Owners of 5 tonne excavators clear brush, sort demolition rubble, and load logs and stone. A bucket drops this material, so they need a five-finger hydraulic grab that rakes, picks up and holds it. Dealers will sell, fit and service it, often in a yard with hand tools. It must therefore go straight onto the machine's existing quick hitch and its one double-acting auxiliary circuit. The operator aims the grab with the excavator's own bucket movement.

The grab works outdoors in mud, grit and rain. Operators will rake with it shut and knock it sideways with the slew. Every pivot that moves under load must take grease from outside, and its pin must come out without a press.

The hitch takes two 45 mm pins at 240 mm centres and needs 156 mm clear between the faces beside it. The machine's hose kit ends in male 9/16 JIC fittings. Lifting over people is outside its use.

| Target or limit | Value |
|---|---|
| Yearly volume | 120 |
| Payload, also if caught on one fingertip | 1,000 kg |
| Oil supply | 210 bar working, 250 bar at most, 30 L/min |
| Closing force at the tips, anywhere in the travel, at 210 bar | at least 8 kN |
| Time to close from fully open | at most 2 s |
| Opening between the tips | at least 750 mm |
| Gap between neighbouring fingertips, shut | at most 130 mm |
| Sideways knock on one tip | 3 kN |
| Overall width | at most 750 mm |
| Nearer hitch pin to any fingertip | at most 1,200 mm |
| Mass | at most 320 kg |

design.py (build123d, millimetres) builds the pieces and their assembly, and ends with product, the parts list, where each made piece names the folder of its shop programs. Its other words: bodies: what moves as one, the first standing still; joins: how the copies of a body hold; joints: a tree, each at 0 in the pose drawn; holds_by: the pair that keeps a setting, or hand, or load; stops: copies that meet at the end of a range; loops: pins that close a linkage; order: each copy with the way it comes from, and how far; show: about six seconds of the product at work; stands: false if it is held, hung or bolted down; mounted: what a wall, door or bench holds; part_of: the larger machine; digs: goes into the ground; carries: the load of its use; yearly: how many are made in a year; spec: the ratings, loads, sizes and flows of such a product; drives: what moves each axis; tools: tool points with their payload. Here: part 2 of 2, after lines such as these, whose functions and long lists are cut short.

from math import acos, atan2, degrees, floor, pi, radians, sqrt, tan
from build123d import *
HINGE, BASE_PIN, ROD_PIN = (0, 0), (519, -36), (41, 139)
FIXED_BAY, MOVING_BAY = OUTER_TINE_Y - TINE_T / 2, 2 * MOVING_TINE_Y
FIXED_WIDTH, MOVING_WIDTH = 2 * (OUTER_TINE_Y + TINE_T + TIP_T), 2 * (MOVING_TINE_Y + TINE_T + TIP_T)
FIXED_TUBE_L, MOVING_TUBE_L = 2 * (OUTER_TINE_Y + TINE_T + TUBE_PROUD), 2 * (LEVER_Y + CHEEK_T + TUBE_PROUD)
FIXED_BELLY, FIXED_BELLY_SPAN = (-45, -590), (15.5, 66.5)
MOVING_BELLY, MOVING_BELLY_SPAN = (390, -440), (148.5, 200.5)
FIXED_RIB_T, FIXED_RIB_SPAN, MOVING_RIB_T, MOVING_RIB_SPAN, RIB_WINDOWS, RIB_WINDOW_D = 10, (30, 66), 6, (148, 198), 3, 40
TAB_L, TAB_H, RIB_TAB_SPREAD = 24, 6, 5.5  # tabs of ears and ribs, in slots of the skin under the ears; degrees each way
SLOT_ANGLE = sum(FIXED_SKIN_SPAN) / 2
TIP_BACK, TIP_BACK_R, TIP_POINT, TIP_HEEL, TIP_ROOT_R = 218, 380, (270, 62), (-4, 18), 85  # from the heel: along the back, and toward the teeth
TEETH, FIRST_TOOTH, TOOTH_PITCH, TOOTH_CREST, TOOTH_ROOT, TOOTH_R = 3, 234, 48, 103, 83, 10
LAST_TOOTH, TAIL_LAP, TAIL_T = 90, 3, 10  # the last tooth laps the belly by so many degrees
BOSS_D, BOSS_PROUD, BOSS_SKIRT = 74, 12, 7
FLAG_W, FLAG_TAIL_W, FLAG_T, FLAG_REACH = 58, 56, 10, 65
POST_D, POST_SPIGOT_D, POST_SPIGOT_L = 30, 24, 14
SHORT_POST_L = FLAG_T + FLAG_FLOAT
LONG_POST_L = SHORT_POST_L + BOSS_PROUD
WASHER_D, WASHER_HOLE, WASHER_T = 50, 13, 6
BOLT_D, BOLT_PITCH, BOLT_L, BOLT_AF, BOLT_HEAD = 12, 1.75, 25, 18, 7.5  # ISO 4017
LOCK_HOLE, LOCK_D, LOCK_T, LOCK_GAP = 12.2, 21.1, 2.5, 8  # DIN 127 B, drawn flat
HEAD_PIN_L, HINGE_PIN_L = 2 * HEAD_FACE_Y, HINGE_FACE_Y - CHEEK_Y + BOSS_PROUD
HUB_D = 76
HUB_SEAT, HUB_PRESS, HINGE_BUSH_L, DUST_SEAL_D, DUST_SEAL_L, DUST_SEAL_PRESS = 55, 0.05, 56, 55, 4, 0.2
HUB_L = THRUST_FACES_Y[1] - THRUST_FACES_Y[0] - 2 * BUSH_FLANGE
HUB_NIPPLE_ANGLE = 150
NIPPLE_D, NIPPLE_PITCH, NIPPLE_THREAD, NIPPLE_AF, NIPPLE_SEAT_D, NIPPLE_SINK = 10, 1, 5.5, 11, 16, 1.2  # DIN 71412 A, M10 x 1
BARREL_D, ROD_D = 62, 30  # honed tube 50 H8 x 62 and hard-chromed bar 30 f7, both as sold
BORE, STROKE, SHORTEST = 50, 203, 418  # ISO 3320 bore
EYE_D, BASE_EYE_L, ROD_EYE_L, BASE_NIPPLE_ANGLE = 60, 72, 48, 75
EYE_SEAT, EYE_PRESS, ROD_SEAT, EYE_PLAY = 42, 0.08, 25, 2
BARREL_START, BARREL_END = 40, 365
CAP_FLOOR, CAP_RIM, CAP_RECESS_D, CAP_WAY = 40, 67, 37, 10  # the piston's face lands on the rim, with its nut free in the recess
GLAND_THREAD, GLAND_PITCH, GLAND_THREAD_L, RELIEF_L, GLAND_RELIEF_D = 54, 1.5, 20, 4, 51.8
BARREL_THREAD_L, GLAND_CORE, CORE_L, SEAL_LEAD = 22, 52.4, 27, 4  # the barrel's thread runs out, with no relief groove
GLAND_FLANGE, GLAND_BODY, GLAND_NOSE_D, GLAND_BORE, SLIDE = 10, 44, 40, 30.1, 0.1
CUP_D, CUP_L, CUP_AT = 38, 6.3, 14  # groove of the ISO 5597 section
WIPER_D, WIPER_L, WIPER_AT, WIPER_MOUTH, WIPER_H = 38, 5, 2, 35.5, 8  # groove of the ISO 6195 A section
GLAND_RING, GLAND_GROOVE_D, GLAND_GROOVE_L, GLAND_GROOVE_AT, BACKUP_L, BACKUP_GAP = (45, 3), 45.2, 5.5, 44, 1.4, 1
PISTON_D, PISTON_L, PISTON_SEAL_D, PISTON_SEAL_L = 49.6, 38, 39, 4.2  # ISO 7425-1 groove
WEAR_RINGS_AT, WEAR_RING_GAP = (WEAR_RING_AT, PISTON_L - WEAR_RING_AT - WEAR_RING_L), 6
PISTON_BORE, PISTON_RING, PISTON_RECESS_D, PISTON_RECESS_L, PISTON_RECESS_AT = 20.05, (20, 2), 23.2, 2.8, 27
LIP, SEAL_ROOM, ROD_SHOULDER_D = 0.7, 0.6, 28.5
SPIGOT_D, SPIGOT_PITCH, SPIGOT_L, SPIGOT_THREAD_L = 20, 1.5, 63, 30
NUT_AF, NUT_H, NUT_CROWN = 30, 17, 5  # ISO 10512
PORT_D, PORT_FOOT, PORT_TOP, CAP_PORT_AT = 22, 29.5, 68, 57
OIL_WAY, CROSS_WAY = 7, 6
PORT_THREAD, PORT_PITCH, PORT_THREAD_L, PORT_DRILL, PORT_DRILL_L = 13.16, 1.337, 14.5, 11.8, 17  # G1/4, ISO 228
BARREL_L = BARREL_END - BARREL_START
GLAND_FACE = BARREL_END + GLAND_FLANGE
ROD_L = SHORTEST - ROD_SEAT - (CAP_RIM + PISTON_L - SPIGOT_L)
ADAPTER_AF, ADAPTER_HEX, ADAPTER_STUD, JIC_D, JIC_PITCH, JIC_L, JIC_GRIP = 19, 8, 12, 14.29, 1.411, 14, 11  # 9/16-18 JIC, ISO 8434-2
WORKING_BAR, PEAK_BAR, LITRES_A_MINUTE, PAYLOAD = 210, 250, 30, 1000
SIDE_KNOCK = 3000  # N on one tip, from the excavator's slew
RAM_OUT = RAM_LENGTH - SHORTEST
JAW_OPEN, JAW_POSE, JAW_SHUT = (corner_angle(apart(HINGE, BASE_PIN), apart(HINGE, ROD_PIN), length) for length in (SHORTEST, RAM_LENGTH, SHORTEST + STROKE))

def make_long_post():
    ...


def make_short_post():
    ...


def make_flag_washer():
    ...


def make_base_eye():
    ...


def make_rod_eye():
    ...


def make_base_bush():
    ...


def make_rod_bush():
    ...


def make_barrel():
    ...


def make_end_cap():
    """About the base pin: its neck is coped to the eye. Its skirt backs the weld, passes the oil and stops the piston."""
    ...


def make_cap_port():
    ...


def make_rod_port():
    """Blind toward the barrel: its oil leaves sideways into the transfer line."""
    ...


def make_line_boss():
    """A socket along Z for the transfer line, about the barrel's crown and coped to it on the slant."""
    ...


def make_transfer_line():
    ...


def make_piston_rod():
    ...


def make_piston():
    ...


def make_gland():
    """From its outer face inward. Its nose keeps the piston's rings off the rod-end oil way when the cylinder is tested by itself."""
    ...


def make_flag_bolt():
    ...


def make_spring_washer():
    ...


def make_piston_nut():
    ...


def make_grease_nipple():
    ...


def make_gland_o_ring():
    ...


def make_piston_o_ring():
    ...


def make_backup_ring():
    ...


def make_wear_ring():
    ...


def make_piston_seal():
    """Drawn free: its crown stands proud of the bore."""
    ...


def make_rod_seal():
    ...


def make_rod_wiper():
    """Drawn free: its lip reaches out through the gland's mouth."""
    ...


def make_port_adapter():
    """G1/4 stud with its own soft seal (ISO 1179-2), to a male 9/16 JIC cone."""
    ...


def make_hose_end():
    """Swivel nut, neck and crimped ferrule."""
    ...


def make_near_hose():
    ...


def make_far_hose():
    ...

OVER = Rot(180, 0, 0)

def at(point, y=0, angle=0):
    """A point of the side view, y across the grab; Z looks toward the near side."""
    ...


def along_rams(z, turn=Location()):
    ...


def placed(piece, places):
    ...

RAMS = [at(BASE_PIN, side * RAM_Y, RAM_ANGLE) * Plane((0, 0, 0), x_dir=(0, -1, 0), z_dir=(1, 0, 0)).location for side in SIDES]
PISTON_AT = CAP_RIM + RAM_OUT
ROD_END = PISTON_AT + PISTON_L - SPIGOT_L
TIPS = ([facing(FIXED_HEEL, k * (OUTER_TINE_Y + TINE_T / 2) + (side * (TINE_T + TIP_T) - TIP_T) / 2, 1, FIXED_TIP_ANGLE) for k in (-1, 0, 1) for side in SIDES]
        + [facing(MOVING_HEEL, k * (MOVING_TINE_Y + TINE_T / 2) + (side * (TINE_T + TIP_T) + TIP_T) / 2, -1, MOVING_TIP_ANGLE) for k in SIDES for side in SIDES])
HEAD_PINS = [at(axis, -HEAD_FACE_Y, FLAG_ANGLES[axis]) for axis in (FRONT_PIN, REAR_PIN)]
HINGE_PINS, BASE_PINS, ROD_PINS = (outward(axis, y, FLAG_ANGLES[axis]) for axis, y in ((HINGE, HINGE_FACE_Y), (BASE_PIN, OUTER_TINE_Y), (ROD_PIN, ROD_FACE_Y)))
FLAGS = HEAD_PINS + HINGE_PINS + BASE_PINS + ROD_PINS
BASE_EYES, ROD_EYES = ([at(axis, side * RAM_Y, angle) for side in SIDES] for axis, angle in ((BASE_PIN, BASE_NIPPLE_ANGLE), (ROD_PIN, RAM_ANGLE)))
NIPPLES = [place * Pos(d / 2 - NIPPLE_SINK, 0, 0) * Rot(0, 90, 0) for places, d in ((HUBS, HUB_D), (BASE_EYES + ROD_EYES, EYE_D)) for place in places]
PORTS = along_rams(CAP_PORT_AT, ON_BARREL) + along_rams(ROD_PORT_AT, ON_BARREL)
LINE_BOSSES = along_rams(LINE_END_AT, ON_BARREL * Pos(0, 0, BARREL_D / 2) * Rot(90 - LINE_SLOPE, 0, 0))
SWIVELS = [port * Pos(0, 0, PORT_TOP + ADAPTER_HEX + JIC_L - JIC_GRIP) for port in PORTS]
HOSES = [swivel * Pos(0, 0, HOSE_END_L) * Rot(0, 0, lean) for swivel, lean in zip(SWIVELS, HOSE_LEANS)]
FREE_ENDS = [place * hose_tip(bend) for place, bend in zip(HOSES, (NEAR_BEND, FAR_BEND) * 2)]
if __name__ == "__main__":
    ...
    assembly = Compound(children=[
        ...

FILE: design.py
        *placed(make_long_post(), [flag * Pos(FLAG_REACH, 0, -BOSS_PROUD) for flag in HEAD_PINS + HINGE_PINS]),  # Long post
        *placed(make_short_post(), [flag * Pos(FLAG_REACH, 0, 0) for flag in BASE_PINS + ROD_PINS]),  # Short post
        *placed(make_flag_washer(), [flag * Pos(FLAG_REACH, 0, SHORT_POST_L) for flag in FLAGS]),  # Flag washer
        *placed(make_spring_washer(), [flag * Pos(FLAG_REACH, 0, SHORT_POST_L + WASHER_T) for flag in FLAGS]),  # Spring washer
        *placed(make_flag_bolt(), [flag * Pos(FLAG_REACH, 0, SHORT_POST_L + WASHER_T + LOCK_T) for flag in FLAGS]),  # Flag bolt
        *placed(make_grease_nipple(), NIPPLES),  # Grease nipple
        *placed(make_barrel(), along_rams(BARREL_START)),  # Barrel
        *placed(make_end_cap(), RAMS),  # End cap
        *placed(make_base_eye(), BASE_EYES),  # Base eye
        *placed(make_base_bush(), BASE_EYES),  # Base bush
        *placed(make_cap_port(), PORTS[:2]),  # Cap port
        *placed(make_rod_port(), PORTS[2:]),  # Rod port
        *placed(make_transfer_line(), RAMS),  # Transfer line
        *placed(make_line_boss(), LINE_BOSSES),  # Line boss
        *placed(make_gland(), along_rams(GLAND_FACE, OVER)),  # Gland
        *placed(make_rod_wiper(), along_rams(GLAND_FACE - WIPER_AT - WIPER_L)),  # Rod wiper
        *placed(make_rod_seal(), along_rams(GLAND_FACE - CUP_AT, OVER)),  # Rod seal
        *placed(make_backup_ring(), along_rams(GLAND_FACE - GLAND_GROOVE_AT, OVER)),  # Backup ring
        *placed(make_gland_o_ring(), along_rams(GLAND_FACE - GLAND_GROOVE_AT - BACKUP_L - GLAND_RING[1] / 2)),  # Gland O-ring
        *placed(make_piston_rod(), along_rams(ROD_END)),  # Piston rod
        *placed(make_rod_eye(), ROD_EYES),  # Rod eye
        *placed(make_rod_bush(), ROD_EYES),  # Rod bush
        *placed(make_piston(), along_rams(PISTON_AT)),  # Piston
        *placed(make_piston_seal(), along_rams(PISTON_AT + (PISTON_L - PISTON_SEAL_L + SEAL_ROOM) / 2)),  # Piston seal
        *placed(make_wear_ring(), [place for start in WEAR_RINGS_AT for place in along_rams(PISTON_AT + start)]),  # Wear ring
        *placed(make_piston_o_ring(), along_rams(PISTON_AT + PISTON_RECESS_AT + PISTON_RECESS_L / 2)),  # Piston O-ring
        *placed(make_piston_nut(), along_rams(PISTON_AT, OVER)),  # Piston nut
        *placed(make_port_adapter(), [port * Pos(0, 0, PORT_TOP) for port in PORTS]),  # Port adapter
        *placed(make_hose_end(), SWIVELS + FREE_ENDS),  # Hose end
        *placed(make_near_hose(), HOSES[::2]),  # Near hose
        *placed(make_far_hose(), HOSES[1::2]),  # Far hose
    ])


S355, YELLOW, BLACK, DARK = "structural steel S355", "#cf9420 paint", "black paint", "blackened steel"
PINS_WAY = [0, -1, 0]
HOSE_COPIES = ["Near hose-1", "Far hose-1", "Near hose-2", "Far hose-2"]
PIN_COPIES = [f"{name} pin-{n}" for name in ("Head", "Hinge", "Base", "Rod") for n in (1, 2)]
CHEEKS = {1: "Near cheek-1", 2: "Far cheek-1"}
BY_SIDE = [(1, -1, "near"), (2, 1, "far")]


def made(name, finish=YELLOW, material=S355, **more):
    return {name: {"folder": name.lower().replace(" ", "_"), "material": material, "finish": finish, **more}}


def thread(male, d, pitch, start, end, axis=(0, 0, 1)):
    return {"male": male, "d": d, "pitch": pitch, "from": list(Vector(axis) * start), "to": list(Vector(axis) * end)}


def copies(name, *numbers):
    return [f"{name}-{n}" for n in numbers]


def each(n, *names):
    return [f"{name}-{n}" for name in names]


def spot(place):
    return [round(value, 3) for value in place.position]


def way(place, sign=1):
    return list(place.z_axis.direction * sign)


def toward(angle):
    return list(at(HINGE, 0, angle).x_axis.direction)


def put(names, origin=None, travel=60):
    names = [names] if isinstance(names, str) else names
    return {"put": names, "from": origin, "travel": travel} if origin else {"put": names}


def welds(n):
    """MAG welds on one side of the grab: plug welds behind the posts, a V weld through the whole wall round the end cap, and fillets."""
    tine, finger, cheek, skin, lever = f"Outer tine-{n}", f"Moving tine-{n}", CHEEKS[n], f"Fixed skin-{n}", f"Lever cheek-{n}"
    bay, ribs = each(n, "Fixed skin", "Fixed strip", "Fixed end plate"), each(n, "Fixed rib")
    seams = {
        tine: ["Fixed tube-1", "Fixed belly-1", *bay, *copies("Pin boss", n + 12, n + 14), f"Long post-{n + 2}", f"Outer ear-{n}", f"Tube collar-{n}", *copies("Tip plate", 4 * n - 3, 4 * n - 2)],
        "Middle tine-1": [*bay, f"Tip plate-{n + 2}"],
        "Fixed tube-1": [skin, f"Fixed strip-{n}", cheek, f"Tube collar-{n}"],
        "Fixed belly-1": bay[1:] + ribs,
        skin: [cheek, "Head arch-1", *ribs, *each(n, "Inner ear", "Outer ear", "Fixed end plate")],
        cheek: ["Head arch-1", f"Inner ear-{n}", *copies("Pin boss", *range(n, 13, 2))],
        f"Long post-{n}": [CHEEKS[1]],
        f"Outer ear-{n}": each(n, "Ear boss", "Short post"),
        f"Inner ear-{n}": [f"Long ear boss-{n}"],
        finger: [*each(1, "Moving tube", "Moving belly", "Moving skin", "Moving strip", "Moving end plate"), f"Hinge hub-{n}", *copies("Tip plate", 2 * n + 5, 2 * n + 6)],
        lever: ["Moving tube-1", f"Hinge hub-{n}", *each(n + 2, "Short post", "Tube collar")],
        "Moving tube-1": [f"Tube collar-{n + 2}"],
        f"Barrel-{n}": each(n, "End cap", "Cap port", "Rod port", "Line boss"),
        f"End cap-{n}": [f"Base eye-{n}"],
        f"Piston rod-{n}": [f"Rod eye-{n}"],
    }
    return [[one, other, "weld"] for one, others in seams.items() for other in others]


def side_plate_steps(n, side):
    """Bosses, posts and ribs go on their plates on the bench."""
    out, back = [0, side, 0], [0, -side, 0]
    return [
        {"group": f"cheek {n}", "steps": [put(CHEEKS[n]), *([put(copies("Long post", 1, 2), out)] if n == 1 else []),
                                         put(copies("Pin boss", *range(n, 13, 4)), out), put(copies("Pin boss", *range(n + 2, 13, 4)), back)]},
        {"group": f"outer tine {n}", "steps": [put(f"Outer tine-{n}"), put(f"Long post-{n + 2}", out), put(f"Pin boss-{n + 12}", out), put(f"Pin boss-{n + 14}", back)]},
        {"group": f"skin {n}", "steps": [put(f"Fixed skin-{n}"), put(f"Fixed rib-{n}", toward(SLOT_ANGLE + 180), 2 * TAB_L)]},
        {"group": f"outer ear {n}", "steps": [put(f"Outer ear-{n}"), put(f"Short post-{n}", out), put(f"Ear boss-{n}", back)]},
        {"group": f"inner ear {n}", "steps": [put(f"Inner ear-{n}"), put(f"Long ear boss-{n}", out)]},
        {"group": f"lever {n}", "steps": [put(f"Lever cheek-{n}"), put(f"Short post-{n + 2}", out)]},
    ]


def cylinder_steps(n, side):
    """The line goes on with its two bosses, and is brazed once they are welded. The finished cylinder is flushed and proved at 375 bar both ways."""
    front, rear, up, out = way(RAMS[0]), way(RAMS[0], -1), way(PORTS[0]), [0, side, 0]
    return [
        {"group": f"gland {n}", "steps": [put(f"Gland-{n}"), put(f"Rod seal-{n}", front), put(f"Rod wiper-{n}", front), put(f"Backup ring-{n}", rear), put(f"Gland O-ring-{n}", rear)]},
        {"group": f"piston {n}", "steps": [put(f"Piston-{n}"), put(f"Piston O-ring-{n}", front), put(f"Piston seal-{n}", front), put(f"Wear ring-{n}", rear), put(f"Wear ring-{n + 2}", front)]},
        {"group": f"rod {n}", "steps": [put(f"Piston rod-{n}"), put(f"Rod eye-{n}", front), put(f"Rod bush-{n}", out), put(f"Grease nipple-{n + 4}", front),
                                       put(f"@gland {n}", rear, ROD_L), put(f"@piston {n}", rear, 2 * SPIGOT_L), put(f"Piston nut-{n}", rear)]},
        {"group": f"line {n}", "steps": [put(f"Rod port-{n}"), put(f"Transfer line-{n}", front), put(f"Line boss-{n}", way(LINE_BOSSES[0], -1))]},
        {"group": f"cylinder {n}", "steps": [put(f"Barrel-{n}"), put(f"Cap port-{n}", up), put(f"@line {n}", up), put(f"End cap-{n}", rear), put(f"Base eye-{n}", rear),
                                            put(f"Base bush-{n}", out, 2 * BASE_EYE_L), put(f"Grease nipple-{n + 2}", toward(BASE_NIPPLE_ANGLE)),
                                            put(f"@rod {n}", front, BARREL_L), put(copies("Port adapter", n, n + 2), up)]},
    ]


# Both jaws are tacked in jigs, with an alignment bar through each pin axis; the same axes then guide the bar that bores them and faces the hinge's bosses
FIXED_JAW_STEPS = [
    put("Middle tine-1"), put("Fixed tube-1", PINS_WAY, FIXED_TUBE_L), put("Fixed belly-1", toward(225)),
    *[step for n, side, _ in BY_SIDE for step in (put(f"Fixed strip-{n}", [0, side, 0], FIXED_WIDTH), put(f"@skin {n}", toward(SLOT_ANGLE), FIXED_BAY),
                                                  put(f"Fixed end plate-{n}", [0, side, 0], FIXED_WIDTH))],
    put("Head arch-1", toward(60)),
    *[step for n, side, _ in BY_SIDE for step in (put(f"@cheek {n}", [0, side, 0], FIXED_WIDTH), *[put(f"@{ear} ear {n}", toward(SLOT_ANGLE), FIXED_BAY) for ear in ("inner", "outer")],
                                                  *[put(name, [0, side, 0], FIXED_WIDTH) for name in (f"@outer tine {n}", f"Tube collar-{n}")])],
    put(copies("Tip plate", 1, 2, 3, 4, 5, 6), toward(FIXED_BELLY_SPAN[0] + TAIL_LAP / 2 - 90), 2 * TIP_BACK),
]
MOVING_BACK_WAY = toward(sum(MOVING_RIB_SPAN) / 2)
MOVING_JAW_STEPS = [
    put("Moving tine-1"), *[put(name, [0, 1, 0], MOVING_TUBE_L) for name in each(1, "Moving tube", "Moving belly", "Moving strip")],
    *[put(name, MOVING_BACK_WAY, MOVING_BAY) for name in each(1, "Moving rib", "Moving skin")],
    *[put(name, [0, 1, 0], MOVING_TUBE_L) for name in ("Moving end plate-1", "Moving tine-2")],
    *[put(name, [0, side, 0], HUB_L) for n, side, _ in BY_SIDE for name in (f"Hinge hub-{n}", f"@lever {n}", f"Tube collar-{n + 2}")],
    put(copies("Tip plate", 7, 8, 9, 10), toward(MOVING_BELLY_SPAN[1] - TAIL_LAP / 2 + 90), 2 * TIP_BACK),
    *[put(copies(name, *numbers), [0, side, 0]) for name in ("Hinge bush", "Dust seal") for numbers, side in (((1, 4), 1), ((2, 3), -1))],
    put(copies("Grease nipple", 1, 2), toward(HUB_NIPPLE_ANGLE)),
]
PISTON_AREA = pi / 4 * BORE ** 2
PUSH_A_BAR = PISTON_AREA / 10  # N
RAM_SPEED = LITRES_A_MINUTE * 1e6 / 60 / (2 * PISTON_AREA)  # mm/s
TORQUE_A_BAR = 2 * PUSH_A_BAR * STROKE / 1000 / radians(JAW_SHUT - JAW_OPEN)  # N m, the mean over the closing stroke
RAM_RANGE = [-RAM_OUT, STROKE - RAM_OUT]
JAW_RANGE = [JAW_OPEN - JAW_POSE, JAW_SHUT - JAW_POSE]

product = {
    "name": "Five-finger hydraulic grab for a 5 tonne excavator",
    "yearly": 120,
    "pieces": {
        **{name: entry for name in ("Outer tine", "Middle tine", "Fixed tube", "Fixed belly", "Fixed skin", "Fixed strip", "Fixed end plate", "Fixed rib", "Near cheek", "Far cheek",
                                    "Head arch", "Outer ear", "Inner ear", "Pin boss", "Ear boss", "Long ear boss", "Tube collar", "Moving tine", "Lever cheek", "Moving tube",
                                    "Moving belly", "Moving skin", "Moving strip", "Moving end plate", "Moving rib") for entry in made(name).values()},
        **made("Tip plate", material="wear steel 450 HB"),
        **made("Hinge hub", threads=[thread(False, NIPPLE_D, NIPPLE_PITCH, HUB_D / 2 - NIPPLE_SINK, HUB_SEAT / 2, (1, 0, 0))]),
        **made("Long post", threads=[thread(False, BOLT_D, BOLT_PITCH, LONG_POST_L, -POST_SPIGOT_L)]),
        **made("Short post", threads=[thread(False, BOLT_D, BOLT_PITCH, SHORT_POST_L, -POST_SPIGOT_L)]),
        **made("Hinge bush", "steel", "case-hardening steel 16MnCr5"),
        **made("Base bush", "steel", "case-hardening steel 16MnCr5"),
        **made("Rod bush", "steel", "case-hardening steel 16MnCr5"),
        **made("Head pin", DARK, "alloy steel 42CrMo4"),
        **made("Hinge pin", DARK, "alloy steel 42CrMo4"),
        **made("Base pin", DARK, "alloy steel 42CrMo4"),
        **made("Rod pin", DARK, "alloy steel 42CrMo4"),
        **made("Pin flag", BLACK),
        **made("Flag washer", "zinc steel"),
        **made("Barrel", BLACK, inside="steel", threads=[thread(False, GLAND_THREAD, GLAND_PITCH, BARREL_L, BARREL_L - BARREL_THREAD_L)]),
        **made("End cap", BLACK),
        **made("Base eye", BLACK, threads=[thread(False, NIPPLE_D, NIPPLE_PITCH, EYE_D / 2 - NIPPLE_SINK, EYE_SEAT / 2, (1, 0, 0))]),
        **made("Rod eye", BLACK, threads=[thread(False, NIPPLE_D, NIPPLE_PITCH, EYE_D / 2 - NIPPLE_SINK, EYE_SEAT / 2, (1, 0, 0))]),
        **made("Cap port", BLACK, threads=[thread(False, PORT_THREAD, PORT_PITCH, PORT_TOP, PORT_TOP - PORT_THREAD_L)]),
        **made("Rod port", BLACK, threads=[thread(False, PORT_THREAD, PORT_PITCH, PORT_TOP, PORT_TOP - PORT_THREAD_L)]),
        **made("Transfer line", BLACK, "mild steel S235"),
        **made("Line boss", BLACK),
        # The gland is screwed home on its flange, ten turns, with thread locker
        **made("Gland", BLACK, "ductile iron", inside="cast iron", threads=[thread(True, GLAND_THREAD, GLAND_PITCH, GLAND_FLANGE + RELIEF_L, GLAND_FLANGE + GLAND_THREAD_L)]),
        **made("Piston rod", "chrome", "steel C45", threads=[thread(True, SPIGOT_D, SPIGOT_PITCH, SPIGOT_THREAD_L, 0)]),
        **made("Piston", "steel", "steel C45"),  # it runs on its wear rings
        "Flag bolt": {"bought": "ISO4017 M12x25", "finish": "zinc steel"},  # class 8.8, 80 N m
        "Spring washer": {"bought": "spring lock washer DIN 127 B 12", "material": "spring steel", "finish": "zinc steel", "grams": 4},
        # Tightened to 180 N m with thread locker: 45 kN, against a pull of 31 kN
        "Piston nut": {"bought": "nylon-insert lock nut ISO 10512 M20 x 1.5, class 8", "material": "steel", "finish": "zinc steel", "grams": 66,
                       "threads": [thread(False, SPIGOT_D, SPIGOT_PITCH, 0, NUT_H)]},
        "Gland O-ring": {"bought": "ORING 45x3", "material": "rubber NBR"},
        "Piston O-ring": {"bought": "ORING 20x2", "material": "rubber NBR"},
        "Backup ring": {"bought": "split PTFE back-up ring 45.2 x 50 x 1.4", "material": "PTFE", "finish": "white plastic", "grams": 1},
        "Wear ring": {"bought": "split guide ring 50 x 45 x 5.5, ISO 10766", "material": "acetal (POM)", "finish": "black plastic", "grams": 3},
        "Piston seal": {"bought": "double-acting polyurethane piston seal 50 x 39 x 4.2, ISO 7425-1, 400 bar", "material": "TPU", "finish": "blue plastic", "grams": 4},
        "Rod seal": {"bought": "polyurethane U-cup rod seal 30 x 38 x 6.3, 400 bar", "material": "TPU", "finish": "blue plastic", "grams": 3},
        "Rod wiper": {"bought": "polyurethane rod wiper 30 x 38 x 5/8", "material": "TPU", "finish": "black rubber", "grams": 2},
        "Dust seal": {"bought": "polyurethane pin dust lip seal 45 x 55 x 4", "material": "TPU", "finish": "black rubber", "grams": 4},
        "Grease nipple": {"bought": "grease nipple DIN 71412 A M10x1", "material": "steel", "finish": "zinc steel", "grams": 7,
                          "threads": [thread(True, NIPPLE_D, NIPPLE_PITCH, 0, -NIPPLE_THREAD)]},
        "Port adapter": {"bought": "straight adapter G1/4 with NBR seal to 9/16 JIC, 350 bar", "material": "steel", "finish": BLACK, "grams": 36,
                         "threads": [thread(True, PORT_THREAD, PORT_PITCH, 0, -ADAPTER_STUD), thread(True, JIC_D, JIC_PITCH, ADAPTER_HEX, ADAPTER_HEX + JIC_L)]},
        "Hose end": {"bought": "crimp fitting DN6 with 9/16 JIC swivel nut, 350 bar", "material": "steel", "finish": "zinc steel", "grams": 45,
                     "threads": [thread(False, JIC_D, JIC_PITCH, 0, JIC_GRIP)]},
        **{name: {"bought": "wire-braid hydraulic hose EN 857 2SC DN6, 400 bar", "material": "rubber NBR", "finish": "black rubber", "grams": 65} for name in ("Near hose", "Far hose")},
    },
    "bodies": {
        "fixed jaw": ["Middle tine-1"],
        "moving jaw": [*each(1, "Moving tube", "Moving belly", "Moving skin", "Moving strip", "Moving end plate", "Moving rib"), *copies("Tip plate", 7, 8, 9, 10),
                       *[name for n in (1, 2) for name in each(n, "Moving tine", "Lever cheek", "Hinge hub", "Hinge bush", "Dust seal", "Grease nipple")],
                       *[name for n in (3, 4) for name in each(n, "Hinge bush", "Dust seal", "Tube collar", "Short post")], *copies("Rod pin", 1, 2),
                       *[name for n in (7, 8) for name in each(n, "Pin flag", "Flag washer", "Spring washer", "Flag bolt")]],
        **{f"{word} barrel": [*each(n, "Barrel", "End cap", "Base eye", "Base bush", "Cap port", "Rod port", "Transfer line", "Line boss",
                                    "Gland", "Rod wiper", "Rod seal", "Backup ring", "Gland O-ring"),
                              f"Grease nipple-{n + 2}", *copies("Port adapter", n, n + 2), *copies("Hose end", *range(n, 9, 2)), *HOSE_COPIES[n - 1::2]] for n, _, word in BY_SIDE},
        **{f"{word} rod": [*each(n, "Piston rod", "Rod eye", "Rod bush", "Piston", "Piston seal", "Piston O-ring", "Piston nut"),
                           f"Grease nipple-{n + 4}", *copies("Wear ring", n, n + 2)] for n, _, word in BY_SIDE},
    },
    "joins": [
        *welds(1), *welds(2),
        *[["Middle tine-1", other, "weld"] for other in each(1, "Fixed tube", "Fixed belly")],
        *[[f"Moving {one}-1", f"Moving {other}-1", "weld"]
          for one, other in (("tube", "skin"), ("tube", "strip"), ("belly", "strip"), ("belly", "end plate"), ("skin", "end plate"), ("belly", "rib"), ("skin", "rib"))],
        *[[f"Transfer line-{n}", other, "solder"] for n in (1, 2) for other in each(n, "Rod port", "Line boss")],  # silver brazed in its sockets, by torch
        *[[name, f"Pin flag-{n}", "weld"] for n, name in enumerate(PIN_COPIES, 1)],
        *[[f"Hinge bush-{k}", other, "press"] for n in (1, 2) for k in (n, n + 2) for other in (f"Hinge hub-{n}", f"Dust seal-{k}")],
        *[[f"{end} bush-{n}", f"{end} eye-{n}", "press"] for end in ("Base", "Rod") for n in (1, 2)],
        # The split rings have no barb: they are sprung over a land into their grooves, and the barrel keeps them there
        *[[f"Wear ring-{k}", f"Piston-{n}", "snap"] for n in (1, 2) for k in (n, n + 2)],
        *[[f"Backup ring-{n}", f"Gland-{n}", "snap"] for n in (1, 2)],
        *[[f"Hose end-{k}", name, "crimp"] for n, name in enumerate(HOSE_COPIES, 1) for k in (n, n + 4)],
    ],
    "joints": [
        # Nothing rubs or catches to hold the jaw: it stands on the oil that the excavator's closed valve traps in both barrels
        {"name": "jaw", "type": "hinge", "on": "fixed jaw", "moves": "moving jaw", "at": spot(at(HINGE)), "axis": PINS_WAY, "range": JAW_RANGE,
         "holds_by": each(1, "Barrel", "Piston seal")},
        # The barrels do not turn all round: they follow the jaw through 6 degrees, and have no stop of their own
        *[{"name": f"{word} base", "type": "hinge", "on": "fixed jaw", "moves": f"{word} barrel", "at": spot(RAMS[n - 1]), "axis": PINS_WAY} for n, _, word in BY_SIDE],
        *[{"name": f"{word} ram", "type": "slide", "on": f"{word} barrel", "moves": f"{word} rod", "at": spot(along_rams(GLAND_FACE)[n - 1]), "axis": way(RAMS[0]),
           "range": RAM_RANGE} for n, _, word in BY_SIDE],
    ],
    "loops": [{"between": [f"{word} rod", "moving jaw"], "at": spot(ROD_EYES[n - 1]), "axis": PINS_WAY} for n, _, word in BY_SIDE],
    "stops": [{"joint": f"{word} ram", "at": end, "between": names} for n, _, word in BY_SIDE
              for end, names in zip(RAM_RANGE, (each(n, "Piston", "End cap"), [f"Tip plate-{2 * n + 6}", "Fixed belly-1"]))],
    # Supply: the excavator's double-acting auxiliary circuit, 210 bar, with its flow control set to 30 L/min; its port reliefs limit the pressure to 250 bar.
    # The grab's four hoses are short tails. The excavator's own hose kit comes down to them: a tee on each line at the dipper, and four 1.2 m hoses with male 9/16 JIC ends
    # that take up the curl. The rear tails (cap ports) go to one line and close the jaw, the front tails (rod ports) to the other and open it. The grab has nothing electric.
    # The two cylinders work as one axis, kept in step by the jaw. Their ratings are for closing: opening, each pulls 26 kN at 200 mm/s
    "drives": [{"joint": f"{word} ram", "by": each(n, "Barrel", "Piston"), "rated": round(PUSH_A_BAR * WORKING_BAR), "peak": round(PUSH_A_BAR * PEAK_BAR),
                "speed": round(RAM_SPEED)} for n, _, word in BY_SIDE],
    # The payload lies in both jaws; it is taken on one moving tip, as the worst case
    "tools": [{"on": "Tip plate-8", "at": spot(TIPS[7] * Pos(FIRST_TOOTH, TOOTH_ROOT, 0)), "payload_kg": PAYLOAD}],
    # Each weldment is bored and painted before its bushes and seals go in
    "order": [
        *[step for n, side, _ in BY_SIDE for step in side_plate_steps(n, side) + cylinder_steps(n, side)],
        {"group": "wide jaw", "steps": FIXED_JAW_STEPS},
        {"group": "narrow jaw", "steps": MOVING_JAW_STEPS},
        *[{"group": f"pin {n}", "steps": [put(name), put(f"Pin flag-{n}", way(flag))]} for n, (name, flag) in enumerate(zip(PIN_COPIES, FLAGS), 1)],
        *[{"group": f"hose {n}", "steps": [put(name), put(f"Hose end-{n}", way(PORTS[0], -1)), put(f"Hose end-{n + 4}", way(end, -1))]}
          for n, (name, end) in enumerate(zip(HOSE_COPIES, FREE_ENDS), 1)],
        put("@wide jaw"), put("@narrow jaw", [-1, 0, 0], 300),
        *[put(f"@pin {n}", way(FLAGS[n - 1]), HEAD_PIN_L) for n in (3, 4)],
        *[put(f"@cylinder {n}", way(PORTS[0]), 300) for n in (1, 2)],
        *[put(f"@pin {n}", way(FLAGS[n - 1]), 300) for n in (5, 6, 7, 8)],
        *[put(f"@hose {n}", way(PORTS[0]), 20) for n in (1, 2, 3, 4)],
        *[put(f"@pin {n}", way(FLAGS[n - 1]), 300) for n in (1, 2)],
        *[put(copies(name, *numbers), [0, side, 0]) for name in ("Flag washer", "Spring washer", "Flag bolt") for numbers, side in (((1, 2, 3, 5, 7), -1), ((4, 6, 8), 1))],
    ],
    "show": [{"move": {"jaw": JAW_RANGE[0]}, "seconds": 1.2}, {"move": {"jaw": JAW_RANGE[1]}, "seconds": 2.4}, {"move": {"jaw": JAW_RANGE[1]}, "seconds": 0.6},
             {"move": {"jaw": 0}, "seconds": 1.6}],
    "carries": [{"on": ["Fixed belly-1", "Moving belly-1"], "newtons": round(9.81 * PAYLOAD)}],
    "stands": False,
    "digs": copies("Tip plate", *range(1, 11)) + copies("Moving tine", 1, 2) + copies("Outer tine", 1, 2) + ["Middle tine-1"],
    "mounted": copies("Head pin", 1, 2),
    "part_of": "5 tonne excavator",
    "spec": {
        "grams": 275000,
        "loads": [*[{"in": f"Barrel-{n}", "bar": PEAK_BAR} for n in (1, 2)], {"joint": "jaw", "newton_metres": round(TORQUE_A_BAR * WORKING_BAR)},
                  *[{"on": name, "newtons": SIDE_KNOCK, "way": [0, 1, 0]} for name in copies("Tip plate", 1, 7)]],
        "work": [{"drive": "near ram", "by": "fluid", "out": "jaw", "travel": floor(JAW_SHUT - JAW_OPEN)}],
        "mates": [[name, "G1/4"] for name in each(1, "Cap port", "Rod port")],
        "flows": [{"of": "hydraulic oil", "bar": PEAK_BAR, "bore": CROSS_WAY, "in": spot(mouth * Pos(0, 0, PORT_TOP - PORT_THREAD_L)), "out": spot(room)}
                  for mouth, room in zip(PORTS, along_rams(CAP_RIM + PISTON_L) + along_rams(PISTON_AT + 2 * PISTON_L, Pos((BORE + ROD_D) / 4, 0, 0)))],
    },
}
